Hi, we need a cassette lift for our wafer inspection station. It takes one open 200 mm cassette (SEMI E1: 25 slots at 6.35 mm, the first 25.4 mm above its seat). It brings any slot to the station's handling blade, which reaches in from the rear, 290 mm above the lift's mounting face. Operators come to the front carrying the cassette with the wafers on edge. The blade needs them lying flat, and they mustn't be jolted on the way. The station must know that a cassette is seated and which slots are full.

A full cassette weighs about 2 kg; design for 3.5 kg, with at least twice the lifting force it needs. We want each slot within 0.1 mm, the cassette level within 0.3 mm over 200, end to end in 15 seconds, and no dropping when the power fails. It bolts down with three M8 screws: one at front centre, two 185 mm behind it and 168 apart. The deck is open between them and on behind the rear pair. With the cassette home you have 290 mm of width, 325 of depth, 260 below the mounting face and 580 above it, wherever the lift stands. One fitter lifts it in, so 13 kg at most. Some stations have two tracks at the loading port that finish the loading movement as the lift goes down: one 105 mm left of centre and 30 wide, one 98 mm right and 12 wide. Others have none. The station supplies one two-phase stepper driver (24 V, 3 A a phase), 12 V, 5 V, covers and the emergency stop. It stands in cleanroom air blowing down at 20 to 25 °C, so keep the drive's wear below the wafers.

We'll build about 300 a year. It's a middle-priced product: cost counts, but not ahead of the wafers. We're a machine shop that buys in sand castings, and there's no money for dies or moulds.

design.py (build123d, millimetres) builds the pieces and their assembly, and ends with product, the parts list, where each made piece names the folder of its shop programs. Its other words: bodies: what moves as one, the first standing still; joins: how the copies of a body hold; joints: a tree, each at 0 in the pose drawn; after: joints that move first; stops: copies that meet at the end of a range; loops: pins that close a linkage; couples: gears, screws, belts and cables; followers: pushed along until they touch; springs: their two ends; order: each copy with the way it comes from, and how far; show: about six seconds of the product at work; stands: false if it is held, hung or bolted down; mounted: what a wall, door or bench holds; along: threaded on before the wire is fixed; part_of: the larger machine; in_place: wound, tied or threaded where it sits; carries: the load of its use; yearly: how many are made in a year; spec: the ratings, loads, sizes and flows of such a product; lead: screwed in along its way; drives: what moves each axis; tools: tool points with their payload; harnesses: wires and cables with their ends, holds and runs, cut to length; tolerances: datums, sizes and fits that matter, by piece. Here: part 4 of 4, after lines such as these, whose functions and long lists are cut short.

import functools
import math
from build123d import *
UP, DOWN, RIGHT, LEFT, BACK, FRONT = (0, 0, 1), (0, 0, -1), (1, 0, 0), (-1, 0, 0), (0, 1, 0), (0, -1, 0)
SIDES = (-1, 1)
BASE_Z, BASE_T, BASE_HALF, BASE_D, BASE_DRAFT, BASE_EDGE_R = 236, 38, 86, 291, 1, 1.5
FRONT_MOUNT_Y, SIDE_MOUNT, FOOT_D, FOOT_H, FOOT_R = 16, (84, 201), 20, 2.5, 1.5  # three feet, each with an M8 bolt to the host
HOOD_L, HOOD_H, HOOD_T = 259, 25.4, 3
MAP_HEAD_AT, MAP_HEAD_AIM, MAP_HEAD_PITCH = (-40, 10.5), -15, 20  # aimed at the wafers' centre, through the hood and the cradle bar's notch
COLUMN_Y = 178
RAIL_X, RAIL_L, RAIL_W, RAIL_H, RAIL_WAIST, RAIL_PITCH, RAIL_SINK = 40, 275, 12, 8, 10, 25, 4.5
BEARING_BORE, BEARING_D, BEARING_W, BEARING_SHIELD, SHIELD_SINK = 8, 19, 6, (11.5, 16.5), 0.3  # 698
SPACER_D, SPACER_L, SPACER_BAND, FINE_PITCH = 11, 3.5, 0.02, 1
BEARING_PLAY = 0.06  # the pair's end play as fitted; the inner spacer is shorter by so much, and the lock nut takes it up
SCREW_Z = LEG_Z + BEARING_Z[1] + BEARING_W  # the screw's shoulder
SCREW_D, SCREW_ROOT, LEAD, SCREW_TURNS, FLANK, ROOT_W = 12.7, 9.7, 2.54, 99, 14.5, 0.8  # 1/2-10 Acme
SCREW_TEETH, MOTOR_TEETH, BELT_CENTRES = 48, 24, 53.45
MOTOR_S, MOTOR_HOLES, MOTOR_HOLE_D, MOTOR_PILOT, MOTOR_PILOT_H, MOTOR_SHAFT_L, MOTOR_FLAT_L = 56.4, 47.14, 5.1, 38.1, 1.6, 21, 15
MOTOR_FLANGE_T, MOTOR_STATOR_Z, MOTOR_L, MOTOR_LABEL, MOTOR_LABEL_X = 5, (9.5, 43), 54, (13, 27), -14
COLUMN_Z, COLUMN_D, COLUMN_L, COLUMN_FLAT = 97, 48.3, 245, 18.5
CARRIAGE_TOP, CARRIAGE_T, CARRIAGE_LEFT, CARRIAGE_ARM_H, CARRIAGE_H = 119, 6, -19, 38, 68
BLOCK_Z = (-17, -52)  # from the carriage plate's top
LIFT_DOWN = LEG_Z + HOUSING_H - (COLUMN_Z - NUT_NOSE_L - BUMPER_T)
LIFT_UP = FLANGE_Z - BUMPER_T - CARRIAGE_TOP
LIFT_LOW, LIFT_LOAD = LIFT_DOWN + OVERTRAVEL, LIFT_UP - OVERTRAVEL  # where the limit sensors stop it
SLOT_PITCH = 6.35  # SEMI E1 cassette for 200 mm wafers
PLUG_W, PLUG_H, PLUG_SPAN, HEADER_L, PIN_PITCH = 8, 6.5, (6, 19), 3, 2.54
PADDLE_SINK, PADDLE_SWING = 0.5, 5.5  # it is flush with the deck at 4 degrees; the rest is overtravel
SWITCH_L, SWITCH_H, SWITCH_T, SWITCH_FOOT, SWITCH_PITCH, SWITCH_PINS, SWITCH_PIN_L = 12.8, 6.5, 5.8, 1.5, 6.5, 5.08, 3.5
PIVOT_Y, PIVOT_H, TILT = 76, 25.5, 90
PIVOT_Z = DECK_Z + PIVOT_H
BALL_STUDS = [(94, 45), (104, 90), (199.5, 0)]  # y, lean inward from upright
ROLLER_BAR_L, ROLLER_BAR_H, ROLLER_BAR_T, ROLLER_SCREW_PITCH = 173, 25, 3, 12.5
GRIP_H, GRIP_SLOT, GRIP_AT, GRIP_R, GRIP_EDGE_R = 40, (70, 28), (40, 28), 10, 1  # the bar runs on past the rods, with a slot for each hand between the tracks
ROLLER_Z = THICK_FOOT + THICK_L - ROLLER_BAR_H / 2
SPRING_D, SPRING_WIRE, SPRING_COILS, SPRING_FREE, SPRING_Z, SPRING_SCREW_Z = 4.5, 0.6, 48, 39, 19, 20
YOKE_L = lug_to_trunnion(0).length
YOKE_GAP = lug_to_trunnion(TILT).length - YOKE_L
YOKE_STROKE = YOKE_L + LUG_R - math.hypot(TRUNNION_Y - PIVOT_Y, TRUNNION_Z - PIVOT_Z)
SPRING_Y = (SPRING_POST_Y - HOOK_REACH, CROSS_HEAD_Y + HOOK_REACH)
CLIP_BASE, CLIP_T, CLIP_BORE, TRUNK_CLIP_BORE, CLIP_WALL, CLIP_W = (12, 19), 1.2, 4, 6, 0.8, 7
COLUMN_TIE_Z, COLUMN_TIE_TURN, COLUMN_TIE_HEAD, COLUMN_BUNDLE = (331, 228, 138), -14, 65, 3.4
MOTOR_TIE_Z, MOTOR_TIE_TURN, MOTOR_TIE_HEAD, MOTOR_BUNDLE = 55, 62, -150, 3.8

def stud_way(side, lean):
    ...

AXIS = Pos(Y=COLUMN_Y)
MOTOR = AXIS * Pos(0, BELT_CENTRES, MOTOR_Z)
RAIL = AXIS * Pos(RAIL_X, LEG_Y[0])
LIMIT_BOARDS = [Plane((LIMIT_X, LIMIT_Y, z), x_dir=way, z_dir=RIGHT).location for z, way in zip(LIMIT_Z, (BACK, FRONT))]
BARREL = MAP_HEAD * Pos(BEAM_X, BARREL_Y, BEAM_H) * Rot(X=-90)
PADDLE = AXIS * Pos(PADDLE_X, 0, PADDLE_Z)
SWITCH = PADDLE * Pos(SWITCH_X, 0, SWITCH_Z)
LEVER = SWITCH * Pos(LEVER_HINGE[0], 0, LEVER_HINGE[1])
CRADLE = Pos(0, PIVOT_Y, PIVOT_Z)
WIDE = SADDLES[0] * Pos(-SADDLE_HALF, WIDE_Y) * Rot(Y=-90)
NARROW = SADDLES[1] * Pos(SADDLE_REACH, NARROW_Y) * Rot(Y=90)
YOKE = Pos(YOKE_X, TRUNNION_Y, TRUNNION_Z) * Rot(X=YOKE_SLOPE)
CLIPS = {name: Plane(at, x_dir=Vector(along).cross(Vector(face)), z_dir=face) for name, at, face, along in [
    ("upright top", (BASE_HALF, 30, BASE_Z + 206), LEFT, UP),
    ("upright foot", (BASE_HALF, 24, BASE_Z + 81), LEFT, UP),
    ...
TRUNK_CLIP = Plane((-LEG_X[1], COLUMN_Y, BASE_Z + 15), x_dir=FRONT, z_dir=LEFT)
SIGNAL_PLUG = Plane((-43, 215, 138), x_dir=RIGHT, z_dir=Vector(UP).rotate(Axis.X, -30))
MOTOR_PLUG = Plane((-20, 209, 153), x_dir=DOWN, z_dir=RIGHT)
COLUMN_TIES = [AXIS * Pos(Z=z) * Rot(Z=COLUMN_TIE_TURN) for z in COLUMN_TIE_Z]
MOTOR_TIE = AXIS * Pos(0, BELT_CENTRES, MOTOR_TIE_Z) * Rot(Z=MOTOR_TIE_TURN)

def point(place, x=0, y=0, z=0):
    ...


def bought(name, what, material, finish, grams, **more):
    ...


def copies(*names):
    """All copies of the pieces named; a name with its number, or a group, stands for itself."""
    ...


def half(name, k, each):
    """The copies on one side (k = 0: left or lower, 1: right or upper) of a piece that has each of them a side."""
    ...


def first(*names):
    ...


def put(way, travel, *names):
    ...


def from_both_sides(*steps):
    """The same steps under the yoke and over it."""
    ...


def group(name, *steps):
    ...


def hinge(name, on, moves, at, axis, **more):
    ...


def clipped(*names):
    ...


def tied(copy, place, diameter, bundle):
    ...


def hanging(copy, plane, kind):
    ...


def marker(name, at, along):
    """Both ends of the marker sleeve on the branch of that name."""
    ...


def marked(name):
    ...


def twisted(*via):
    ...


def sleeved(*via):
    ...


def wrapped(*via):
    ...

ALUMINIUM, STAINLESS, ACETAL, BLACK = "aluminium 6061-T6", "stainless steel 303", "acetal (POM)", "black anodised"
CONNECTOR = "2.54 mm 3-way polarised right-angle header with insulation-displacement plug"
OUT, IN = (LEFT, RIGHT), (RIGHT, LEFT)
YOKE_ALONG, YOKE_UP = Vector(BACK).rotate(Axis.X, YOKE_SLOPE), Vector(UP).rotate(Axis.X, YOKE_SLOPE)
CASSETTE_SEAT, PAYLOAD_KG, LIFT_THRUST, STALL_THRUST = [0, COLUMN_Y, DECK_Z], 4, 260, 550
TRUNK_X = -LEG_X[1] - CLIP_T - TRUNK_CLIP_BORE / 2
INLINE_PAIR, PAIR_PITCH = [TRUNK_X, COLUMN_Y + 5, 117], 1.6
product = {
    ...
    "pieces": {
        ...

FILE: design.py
        **bought("Limit plug", CONNECTOR, "pa66", "#e09a3c plastic", 0.7),
        **bought("Signal plug", "2.54 mm SL crimp housing plug, 2 x 6 ways, polarised, with latch", "pa66", "black plastic", 1.5),
        **bought("Motor plug", "4.2 mm power housing plug, 2 x 3 ways", "pa66", "#ddd2a6 plastic", 2),
        **bought("Mapping head", "focused reflective optical sensor, barrel 8 x 30, infrared, range 40, 5 V 40 mA", ALUMINIUM, BLACK, 3.5),
        **bought("Cable clip", "self-adhesive cable clip 19 x 12 for 4 mm, nylon", "pa66", "#b4b4ac plastic", 0.5, flexible=True),
        **bought("Trunk clip", "self-adhesive cable clip 19 x 12 for 6 mm, nylon", "pa66", "#b4b4ac plastic", 0.6, flexible=True),
        **bought("Column tie", "cable tie 2.5 x 200, nylon, 80 N", "pa66", "natural white nylon", 0.5, flexible=True),
        **bought("Motor tie", "cable tie 2.5 x 250, nylon, 80 N", "pa66", "natural white nylon", 0.6, flexible=True),
    },
    "bodies": {
        "frame": [],
        "lift": copies("Ball block", "Column", "Lift nut", "Nut washer", "Nut screw", "Nut spring", "Follower nut", "Key screw", "Lower bumper", "Carriage plate", "Block screw", "Column screw", "Flag",
                       "Flag screw", "Head plate", "Head plate screw", "Levelling post", "Post screw", "Levelling shim", "Platform", "Platform screw", "Locator", "Locator screw", "Switch bracket",
                       "Switch bracket screw", "Paddle pin", "Switch case", "Switch screw", "Pivot block", "Pivot block washer", "Pivot block screw", "Pivot pin", "Damper hanger", "Hanger screw",
                       "Pivot block lock washer", "Stop screw", "Stop spacer", "Column dowel", "Post washer", "Blanking screw", "Trunnion bush", "Column tie", "Cable clip-7", "Cable clip-8"),
        "screw": copies("Lead screw", "Bearing inner ring", "Bearing spacer", "Lock nut", "Screw pulley", "Pulley set screw-1"),
        "rotor": copies("Motor shaft", "Motor pulley", "Pulley set screw-2"),
        "cradle": copies("Cradle bar", "Pivot bush", "Left side block", "Right side block", "Cradle bar screw", "Pinch label", "Rod mount", "Rod mount washer", "Rod mount screw", "Thick rod",
                         "Thick rod screw", "Left thin rod", "Right thin rod", "Thin rod screw", "Ball stud", "Ball stud screw", "Rest screw", "Left roller block", "Right roller block", "Roller bar",
                         "Roller bar screw", "Warning label", "Roller spacer", "Wide roller axle", "Roller washer", "Narrow roller axle", "Cradle lug", "Lug screw", "Yoke pin",
                         "Rod mount lock washer", "Roller bearing inner ring"),
        "wide roller": copies("Wide roller", "Roller bearing outer ring"),
        "narrow roller": copies("Narrow roller"),
        "damper": copies("Damper block", "Trunnion pin", "Trunnion washer", "Trunnion screw", "Dashpot body", "Dashpot nut", "Guide sleeve", "Spring screw", "Spring screw nut", "Yoke spring"),
        "yoke": copies("Yoke nose", "Yoke strap", "Strap screw", "Cross head", "Cross head screw", "Cross head nut", "Dashpot rod", "Dashpot set screw", "Thrust screw"),
        "paddle": copies("Paddle", "Paddle screw"),
        "switch lever": copies("Switch lever"),
    },
    # The lock nut, the set screws, the shoulder screws and the key, stop and ball stud screws go in with threadlocker, which is not listed
    "joins": [
        *[[f"Pivot pin-{k}", f"Pivot block-{k}", "press"] for k in (1, 2)],
        ["Trunnion pin-1", "Damper block-1", "press"],
        *[[pin, "Bottom plate-1", "press"] for pin in copies("Leg dowel")], *[[pin, "Carriage plate-1", "press"] for pin in copies("Column dowel")],
        *[[ring, "Wide roller-1", "press"] for ring in copies("Roller bearing outer ring")],
        # The bushes are sold oversize for an H7 bore and drawn as fitted
        ["Pivot bush-1", "Left side block-1", "press"], ["Pivot bush-2", "Right side block-1", "press"], *[[bush, "Damper hanger-1", "press"] for bush in copies("Trunnion bush")],
        *[[f"{part}-{k}", f"Limit board-{k}", "solder"] for part in ("Limit sensor", "Limit header") for k in (1, 2)],
        ["Paddle pin-1", "Switch bracket-1", "press"],
        ["Lower bumper-1", "Lift nut-1", "press"],  # stretched over the bead by hand
        # The upper bumper, the labels and the clips stick by their own adhesive backs
        ["Upper bumper-1", "Drive flange-1", "glue"], ["Warning label-1", "Roller bar-1", "glue"], ["Pinch label-1", "Cradle bar-1", "glue"],
        *[[f"Cable clip-{k + 1}", f"{on}-1", "glue"] for k, on in enumerate(["Right upright", "Right upright", "Base", "Sensor leg", "Bottom plate", "Bottom plate", "Carriage plate", "Head plate"])],
        ["Trunk clip-1", "Sensor leg-1", "glue"],
        *[[tie, "Column-1", "tie"] for tie in copies("Column tie")], ["Motor tie-1", "Motor stator-1", "tie"],
    ],
    "joints": [
        {"name": "lift", "type": "slide", "on": "frame", "moves": "lift", "at": point(RAIL, 0, -RAIL_H / 2, CARRIAGE_TOP + BLOCK_Z[0]), "axis": UP, "range": [LIFT_DOWN, LIFT_UP]},
        hinge("screw", "frame", "screw", point(AXIS, z=SCREW_Z), UP),
        hinge("motor", "frame", "rotor", point(MOTOR), UP),
        # The cradle lies out only at the top, where the lift also takes its zero. Going down, the host's tracks swing it up by its rollers; a host without them waits for the cassette switch.
        hinge("tilt", "lift", "cradle", point(CRADLE), RIGHT, range=[0, TILT], after={"lift": LIFT_LOAD}),  # lower down it leans only until it meets the hood
        hinge("wide roller", "cradle", "wide roller", point(WIDE), RIGHT),
        hinge("narrow roller", "cradle", "narrow roller", point(NARROW), RIGHT),
        hinge("damper swing", "lift", "damper", point(YOKE), RIGHT),
        {"name": "damper stroke", "type": "slide", "on": "damper", "moves": "yoke", "at": point(YOKE), "axis": list(YOKE_ALONG), "range": [-YOKE_GAP, YOKE_STROKE]},
        hinge("paddle", "lift", "paddle", point(PADDLE), FRONT, range=[0, PADDLE_SWING], holds_by=["Switch lever-1", "Paddle screw-1"]),
        hinge("switch lever", "lift", "switch lever", point(LEVER), FRONT, range=[0, 11.5]),
    ],
    "stops": [
        {"joint": "lift", "at": LIFT_DOWN, "between": ["Lower bumper-1", "Bearing housing-1"]},
        {"joint": "lift", "at": LIFT_UP, "between": ["Carriage plate-1", "Upper bumper-1"]},
        {"joint": "tilt", "at": 0, "between": ["Rest screw-1", "Platform-1"]},
        {"joint": "tilt", "at": TILT, "between": ["Cradle bar-1", "Stop screw-1"]},
        {"joint": "paddle", "at": 0, "between": ["Paddle-1", "Platform-1"]},
        {"joint": "paddle", "at": PADDLE_SWING, "between": ["Paddle-1", "Platform-1"]},
    ],
    "loops": [{"between": ["yoke", "cradle"], "at": point(YOKE, y=-YOKE_L), "axis": RIGHT}],
    "couples": [
        *[{"follows": "screw", "drive": "lift", "ratio": -360 / LEAD, "between": ["Lead screw-1", nut]} for nut in copies("Lift nut", "Follower nut")],
        {"follows": "motor", "drive": "screw", "ratio": SCREW_TEETH / MOTOR_TEETH, "between": ["Motor pulley-1", "Screw pulley-1"], "belt": "Belt-1"},
    ],
    "followers": [{"joint": "switch lever", "between": ["Switch lever-1", "Paddle screw-1"], "toward": -1}],
    "springs": [{"copy": f"Yoke spring-{k + 1}", "from": ["damper", point(YOKE, 0, SPRING_Y[0], s * SPRING_Z)], "to": ["yoke", point(YOKE, 0, SPRING_Y[1], s * SPRING_Z)]} for k, s in enumerate(SIDES)],
    # The motor gives 0.25 N m at 900 rpm (24 W of the 40 W it takes) and 0.5 N m when slow; belt 2 : 1; the sprung nut drags with 0.05 N m, and the screw passes on a quarter of the rest.
    # The screw locks itself (lead angle 4 degrees), so the lift needs no brake.
    "drives": [{"joint": "lift", "by": ["Motor flange-1", "Motor shaft-1"], "rated": LIFT_THRUST, "peak": STALL_THRUST, "speed": 19, "brake": False}],
    "tools": [{"on": "Platform-1", "at": CASSETTE_SEAT, "payload_kg": PAYLOAD_KG}],
    "carries": [{"on": ["Platform-1"], "newtons": 10 * PAYLOAD_KG}],

    # The host's controller feeds everything through two plugs that hang behind the column.
    # Motor plug: chopper drive, 24 V, 2.8 A a phase.
    # Signal plug: 5 V, about 20 mA to each limit board and 5 mA through the cassette switch; 12 V, 60 mA to the mapping board, which pulses its head with 40 mA.
    # Its ways are so ordered that a half turn would put 5 V on 5 V and ground on ground.
    "harnesses": [
        {"name": "Signals", "after": "Motor tie-1",
         "ends": {"host": hanging("Signal plug-1", SIGNAL_PLUG, "SL 2x6"),
                  "switch": {"by": "SL 2", "at": INLINE_PAIR, "out": UP, "row": BACK, "mates": "Cassette switch.plug"},
                  "supply": {"board": "Mapping board-1", "ref": "J1"},
                  "signal": {"board": "Mapping board-1", "ref": "J3"},
                  **{name: {"on": f"Limit header-{k + 1}", "drawn": f"Limit plug-{k + 1}", "by": "KK 3", "at": point(LIMIT_BOARDS[k], 0, PLUG_SPAN[1], -PLUG_H / 2), "out": way, "row": row, "keyed": "marker sleeves"}
                     for k, (name, way, row) in enumerate((("lower", UP, BACK), ("upper", DOWN, FRONT)))}},
         "holds": {**clipped("base rib", "leg foot"),
                   "leg top": {"by": "Trunk clip-1", "at": point(TRUNK_CLIP.location, z=CLIP_T + TRUNK_CLIP_BORE / 2), "along": UP},
                   "fork": {"at": [71, 21, 262], "along": [0.2, 0, 1]},
                   **{f"{name} {pair}": {**hold, "at": list(Vector(hold["at"]) + (0, s * PAIR_PITCH / 2, 0))}
                      for name, hold in clipped("upright top", "upright foot").items() for pair, s in zip(("front", "rear"), SIDES)},
                   **marker("upper", [-50, 155, 203], [0.25, 0, 1]), **marker("lower", [-50, 156, 74], RIGHT), **marker("switch", [*INLINE_PAIR[:2], 143], DOWN),
                   "wrap end": {"at": [-44, 222, 158], "along": [0, 0.1, 1]},
                   **{name: {"at": [TRUNK_X, COLUMN_Y, z], "along": UP} for name, z in (("map branch", 242), ("upper branch", 200), ("switch branch", 170))}},
         "runs": [["host", 22, "wrap end"], wrapped("wrap end", 145, [-46, 225, 198], [-48, 219, 235], [-57, 204, 262], [-59, 190, 270], "leg top"),
                  ["leg top", 9, "map branch"], twisted("map branch", 42, "upper branch", 30, "switch branch", 24, "switch in"), marked("switch"), twisted("switch out", 14, "switch"),
                  twisted("upper branch", 46, [-57, 168, 182], [-54, 156, 186], "upper in"), marked("upper"), twisted("upper out", 29, "upper"),
                  twisted("switch branch", 105, [TRUNK_X, 175, 117], "leg foot", 62, [-60, 173, 44], [-67, 161, 58], [-65, 157, 70], "lower in"), marked("lower"), twisted("lower out", 17, "lower"),
                  twisted("map branch", 119, [-59, 169, 237], [-53, 153, 241], [-53, 126, 241], [-57, 92, 243], "base rib", 143, [-18, 43, 242], [5, 42, 240], [30, 18, 240], [62, 20, 243], "fork"),
                  twisted("fork", 57, [73, 19, 280], "upright foot front", 125, [83, 25, 380], "upright top front",
                          164, [80, 21, 461], [80, 12, 466], [83, -3, 467], [109, -3, 482], [113, 14, 494], [90, 36, 503], [72, 33, 506], "supply"),
                  twisted("fork", 57, [74, 25, 280], "upright foot rear", 125, [83, 30, 380], "upright top rear",
                          141, [81, 25, 464], [80, 12, 472], [82, -3, 472], [104, -3, 489], [105, 7, 495], [88, 10, 503], [70, 11, 506], "signal")],
         "wires": [["+5V", "host.1", "lower.1", "AWG24 red", 0.02], ["LOWER>LIMIT", "host.2", "lower.2", "AWG24 white"], ["GND", "host.3", "lower.3", "AWG24 blue", 0.02],
                   ["GND", "host.4", "supply.1", "AWG24 black", 0.06], ["+12V", "host.5", "supply.2", "AWG24 red", 0.06],
                   ["CASSETTE", "host.6", "switch.1", "AWG24 red", 0.005], ["GND", "host.7", "switch.2", "AWG24 black", 0.005],
                   ["WAFER", "host.8", "signal.2", "AWG24 white"], ["GND", "host.9", "signal.1", "AWG24 blue"],
                   ["GND", "host.10", "upper.3", "AWG24 blue", 0.02], ["UPPER>LIMIT", "host.11", "upper.2", "AWG24 white"], ["+5V", "host.12", "upper.1", "AWG24 red", 0.02]]},
        {"name": "Cassette switch", "after": "Motor tie-1",
         "ends": {"switch": {"on": "Switch case-1", "by": "solder", "at": point(SWITCH, SWITCH_PINS / 2, 0, -SWITCH_FOOT - SWITCH_PIN_L + 1), "out": FRONT, "row": RIGHT, "pitch": SWITCH_PINS},
                  "plug": {"by": "SL 2", "at": INLINE_PAIR, "out": DOWN, "row": BACK, "mates": "Signals.switch"}},
         "holds": {**clipped("head plate", "carriage", "plate underside", "plate edge", "leg foot"),
                   "knee": {"at": [-31, 138, 95], "along": [0.1, -0.1, 1], "body": "lift"}, "heel": {"at": [-69, 136, 36], "along": [-0.15, -0.05, -1]},
                   **{f"tie {k + 1}": tied(f"Column tie-{k + 1}", place, COLUMN_D, COLUMN_BUNDLE) for k, place in enumerate(COLUMN_TIES)}},
         "runs": [twisted("switch", 46, [-57, 155, 338], "head plate", 33, "tie 1", 103, "tie 2", 90, "tie 3", 61, [-4, 150, 123], [-2, 146, 119], [3, 146, 96], "carriage"),
                  sleeved("carriage", 33, [-32, 144, 85], "knee"),
                  wrapped("knee", 252, [-29, 134, 124], [-30, 132, 160], [-44, 131, 176], [-59, 132, 153], [-63, 136, 88], "heel"),
                  sleeved("heel", 52, [-62, 149, 10], "plate underside"),
                  twisted("plate underside", 66, [-28, 152, 10], [-28, 164, 10], [-56, 171, 8], "plate edge", 43, "leg foot", 45, "plug")],
         "wires": [["CASSETTE", "switch.1", "plug.1", "AWG24 white flex", 0.005], ["GND", "switch.2", "plug.2", "AWG24 black flex", 0.005]]},
        {"name": "Motor", "after": "Motor tie-1",
         "ends": {"motor": {"on": "Motor flange-1", "by": "lead", "at": point(MOTOR * Rot(Z=MOTOR_TIE_TURN), 0, -MOTOR_S / 2, MOTOR_STATOR_Z[0] - 2), "out": point(Rot(Z=MOTOR_TIE_TURN), 0, -1, 1)},
                  "host": hanging("Motor plug-1", MOTOR_PLUG, "Mini-Fit 2x3")},
         "holds": {"tie": tied("Motor tie-1", MOTOR_TIE, MOTOR_S, MOTOR_BUNDLE)},
         "runs": [["motor", 20, "tie", 135, [32, 214, 105], [20, 211, 135], "host"]],
         "wires": [[net, f"motor.{k + 1}", f"host.{k + 1}", f"AWG22 {colour}", 2.8] for k, (net, colour) in enumerate((("A+", "red"), ("A-", "yellow"), ("B+", "orange"), ("B-", "black")))]},
        {"name": "Mapping head", "after": "Mapping board screw-4",
         "ends": {"head": {"on": "Mapping head-1", "by": "lead", "at": point(BARREL), "out": point(Rot(Z=MAP_HEAD_AIM), 0, -1)},
                  "board": {"board": "Mapping board-1", "ref": "J2"}},
         "runs": [{"via": ["head", 65, [-42, 11, 506], [-24, 9, 504], [-8, 24, 505], "board"], "cover": "sleeve"}],
         "wires": [["LED", "head.1", "board.1", "AWG28 red", 0.04], ["GND", "head.2", "board.2", "AWG28 black", 0.04],
                   ["PHOTO", "head.3", "board.3", "AWG28 white"], ["GND", "head.4", "board.4", "AWG28 blue"]]},
    ],
    "order": [
        group("spindle", first("Lead screw"),
              put(DOWN, 40, "Bearing outer ring-2", "Bearing inner ring-2"), put(DOWN, 35, "Bearing spacer", "Outer spacer-2"),
              put(DOWN, 30, "Bearing outer ring-1", "Bearing inner ring-1"), put(DOWN, 25, "Lock nut"), put(UP, 280, "Bearing housing"), put(DOWN, 25, "Outer spacer-1")),
        group("motor", first("Motor flange", "Motor stator", "Motor cap", "Motor label", "Motor shaft"), put(DOWN, 20, "Motor pulley"), put(FRONT, 30, "Pulley set screw-2")),
        # The limit plugs and the host's two plugs come with their harnesses
        *[group(name, first(f"Limit board-{k + 1}"), put(RIGHT, 15, f"Limit sensor-{k + 1}"), put(LEFT, 15, f"Limit header-{k + 1}", f"Limit plug-{k + 1}"),
                put(LEFT, 20, f"Limit bracket-{k + 1}"), put(RIGHT, 20, *half("Limit board screw", k, 2))) for k, name in enumerate(("lower limit", "upper limit"))],
        group("column", first("Column"), put(DOWN, 40, "Follower nut"), put(FRONT, 20, "Key screw"), put(DOWN, 25, "Nut spring"), put(DOWN, 20, "Lift nut"),
              put(DOWN, 15, "Nut washer", "Lower bumper"), put(DOWN, 25, "Nut screw")),
        group("carriage", first("Carriage plate"), put(BACK, 15, "Column dowel")),
        group("drive", first("Bottom plate"), put(UP, 15, "Leg dowel"),
              put(UP, 30, "@spindle"), put(UP, 30, "Housing screw"), put(DOWN, 20, "Screw pulley"), put(FRONT, 40, "Pulley set screw-1"),
              put(UP, 20, "Motor pad"), put(UP, 40, "@motor"), put(UP, 55, "Motor washer"), put(UP, 70, "Motor screw"),
              {"put": ["Belt-1"], "in_place": "wound"},  # endless: slipped over the pulleys, and tightened by sliding the motor
              put(UP, 30, "Sensor leg", "Rail leg"), put(DOWN, 30, "Lower leg screw"),
              put(FRONT, 40, "Rail"), put(FRONT, 30, "Rail screw"), put(UP, 240, "Ball block-2"), put(UP, 200, "Ball block-1"),
              {**put(UP, 85 * LEAD, "@column"), "lead": LEAD, "at": point(AXIS)},  # the follower nut is held down on its spring until the thread takes it
              put(FRONT, 30, "@carriage"), put(FRONT, 25, "Block screw", "Column screw"), put(LEFT, 15, "Flag"), put(LEFT, 15, "Flag screw"),
              put(FRONT, 40, "@lower limit"), put(FRONT, 40, "@upper limit"), put(FRONT, 30, "Limit bracket screw"),
              put(UP, 80, "Drive flange"), put(UP, 25, "Upper leg screw"), put(DOWN, 10, "Upper bumper")),
        group("switch", first("Switch bracket"), put(DOWN, 20, "Switch case", "Switch lever"), put(FRONT, 20, "Switch screw"),
              put(UP, 20, "Paddle"), put(FRONT, 25, "Paddle pin"), put(UP, 20, "Paddle screw")),
        group("head", first("Head plate"), put(UP, 10, "Levelling post"), put(DOWN, 10, "Post washer"), put(DOWN, 15, "Post screw")),
        group("hanger", first("Damper hanger"), *[put(way, 15, f"Trunnion bush-{k + 1}") for k, way in enumerate(OUT)]),
        group("platform", first("Platform"), put(UP, 10, "Locator", "Stop spacer", "Blanking screw"), put(UP, 15, "Locator screw", "Stop screw"),
              put(DOWN, 20, "@switch"), put(DOWN, 15, "Switch bracket screw"), put(DOWN, 10, "@hanger"), put(UP, 25, "Hanger screw")),
        *[step for k, side in enumerate(("Left", "Right")) for step in (
            group(f"{side} pivot", first(f"Pivot block-{k + 1}"), put(OUT[k], 30, f"Pivot pin-{k + 1}")),  # pressed flush on the bench, over a hollow anvil
            group(f"{side} post", first(f"Thick rod-{k + 1}"), put(OUT[k], 10, f"Rod mount-{k + 1}"), put(OUT[k], 25, *half("Thick rod screw", k, 2))),
            group(f"{side} arm", first(f"{side} side block"), put(OUT[k], 30, f"Pivot bush-{k + 1}"), put(BACK, 35, f"{side} thin rod"), put(OUT[k], 20, *half("Thin rod screw", k, 2)),
                  *[put(stud_way(SIDES[k], lean) * way, 15, copy) for name, way in (("Ball stud", 1), ("Ball stud screw", -1)) for copy, (_, lean) in zip(half(name, k, 3), BALL_STUDS)],
                  put(UP, 20, f"Rest screw-{k + 1}"), put(IN[k], 20, f"@{side} post"), *[put(IN[k], 45, *half(f"Rod mount {part}", k, 2)) for part in ("washer", "lock washer", "screw")]))],
        group("wheel", first("Wide roller"), *[put(way, 25, f"Roller bearing outer ring-{k + 1}", f"Roller bearing inner ring-{k + 1}") for k, way in enumerate(IN)]),
        group("cradle", first("Cradle bar"), put(BACK, 20, "@Left arm"), put(BACK, 20, "@Right arm"), put(FRONT, 20, "Cradle bar screw", "Pinch label"),
              put(FRONT, 20, "Left roller block", "Right roller block"), put(FRONT, 20, "Roller bar"), put(FRONT, 35, "Roller bar screw", "Warning label"),
              put(LEFT, 10, "Roller spacer"), put(LEFT, 20, "@wheel"), put(LEFT, 45, "Wide roller axle"),
              put(RIGHT, 10, "Roller washer"), put(RIGHT, 20, "Narrow roller"), put(RIGHT, 25, "Narrow roller axle"),
              put(DOWN, 10, "Cradle lug"), put(DOWN, 30, "Lug screw"), put(LEFT, 20, "@Left pivot"), put(RIGHT, 20, "@Right pivot")),
        group("damper", first("Damper block"), put(LEFT, 15, "Trunnion pin"), put(YOKE_ALONG, 60, "Dashpot body", "Dashpot rod"), put(-YOKE_ALONG, 10, "Dashpot nut"),
              put(YOKE_ALONG, 20, "Cross head"), put(YOKE_ALONG, 10, "Thrust screw"), put(RIGHT, 10, "Dashpot set screw"),
              *from_both_sides(["Guide sleeve"], ["Yoke strap"], ["Cross head nut", "Spring screw nut"], ["Yoke spring"], ["Cross head screw", "Spring screw"]),  # the springs are stretched and hooked on last
              put(-YOKE_ALONG, 15, "Yoke nose"), *from_both_sides(["Strap screw"])),
        group("scanner", first("Head holder"), put(Vector(FRONT).rotate(Axis.Z, MAP_HEAD_AIM), 30, "Mapping head"), put(UP, 10, "Head set screw")),
        group("top", first("Top angle"), put(UP, 10, "Hood post", "Standoff"), put(UP, 10, "@scanner"), put(DOWN, 20, "Hood post screw", "Mapping screw"),
              put(UP, 20, "Mapping board"), put(UP, 20, "Mapping board screw")),
        first("Base"), put(UP, 290, "@drive"), put(UP, 30, "Flange screw"),
        *[step for k, side in enumerate(("Left", "Right")) for step in (put(OUT[k], 20, f"{side} upright"), put(OUT[k], 30, *half("Upright screw", k, 3)))],
        put(UP, 60, "@top"), put(UP, 30, "Angle screw"),
        put(UP, 20, "@head"), put(UP, 25, "Head plate screw"), put(UP, 10, "Levelling shim"), put(UP, 210, "@platform"), put(UP, 15, "Platform screw"),
        put(UP, 190, "@cradle"), put(DOWN, 10, "Pivot block washer"), put(DOWN, 10, "Pivot block lock washer"), put(DOWN, 25, "Pivot block screw"),
        put(RIGHT, 60, "@damper"), put(LEFT, 8, "Trunnion washer"), put(LEFT, 12, "Trunnion screw"), put(RIGHT, 20, "Yoke pin"),
        *[put(plane.z_dir, 5, f"Cable clip-{k + 1}") for k, plane in enumerate(CLIPS.values())], put(LEFT, 3, "Trunk clip"),
        {"put": copies("Column tie", "Motor tie"), "in_place": "tied"}, put(BACK, 30, "Signal plug", "Motor plug"),
        put(UP, 25, "Hood"), put(UP, 15, "Hood screw"),
    ],
    # The difference between the spacers' lengths sets the foot bearings' preload.
    "tolerances": {name: {"datums": [[r, 0, 0]], "features": [{"at": [r, 0, length], "place": SPACER_BAND}]}
                   for name, r, length in (("Bearing spacer", (BEARING_BORE + SPACER_D) / 4, SPACER_L - BEARING_PLAY), ("Outer spacer", (BEARING_SHIELD[1] + BEARING_D) / 4, SPACER_L))},
    "show": [
        {"move": {"lift": LIFT_LOAD}, "seconds": 1.5},
        {"move": {"tilt": TILT}, "seconds": 1.2},
        {"move": {"tilt": 0}, "seconds": 1.2},
        {"move": {"paddle": PADDLE_SWING}, "seconds": 0.2},
        {"move": {"lift": LIFT_LOW}, "seconds": 1.6},
        *[{"move": {"lift": LIFT_LOW + k * SLOT_PITCH}, "seconds": 0.35} for k in (1, 2, 3)],
    ],
    "spec": {
        "size": [HOOD_L, BASE_D, PIVOT_Z + ROLLER_Z + ROLLER_BAR_H / 2 + GRIP_H],
        "grams": 11000,
        "work": [{"drive": "lift", "by": "motor", "out": "lift", "travel": LIFT_UP - LIFT_DOWN, "newtons": 10 * PAYLOAD_KG, "rated": LIFT_THRUST}],
        "wafer": 200, "volts": 24, "watts": 42, "range_c": [20, 25],  # the power is that of a move at full speed
        "mates": [["Motor pad-1", "NEMA 23 mount"], ["Platform-1", "200 mm cassette H-bar seat", CASSETTE_SEAT, UP], ["Base-1", "three-point host mount", [0, FRONT_MOUNT_Y, BASE_Z - FOOT_H], DOWN]],
    },
}
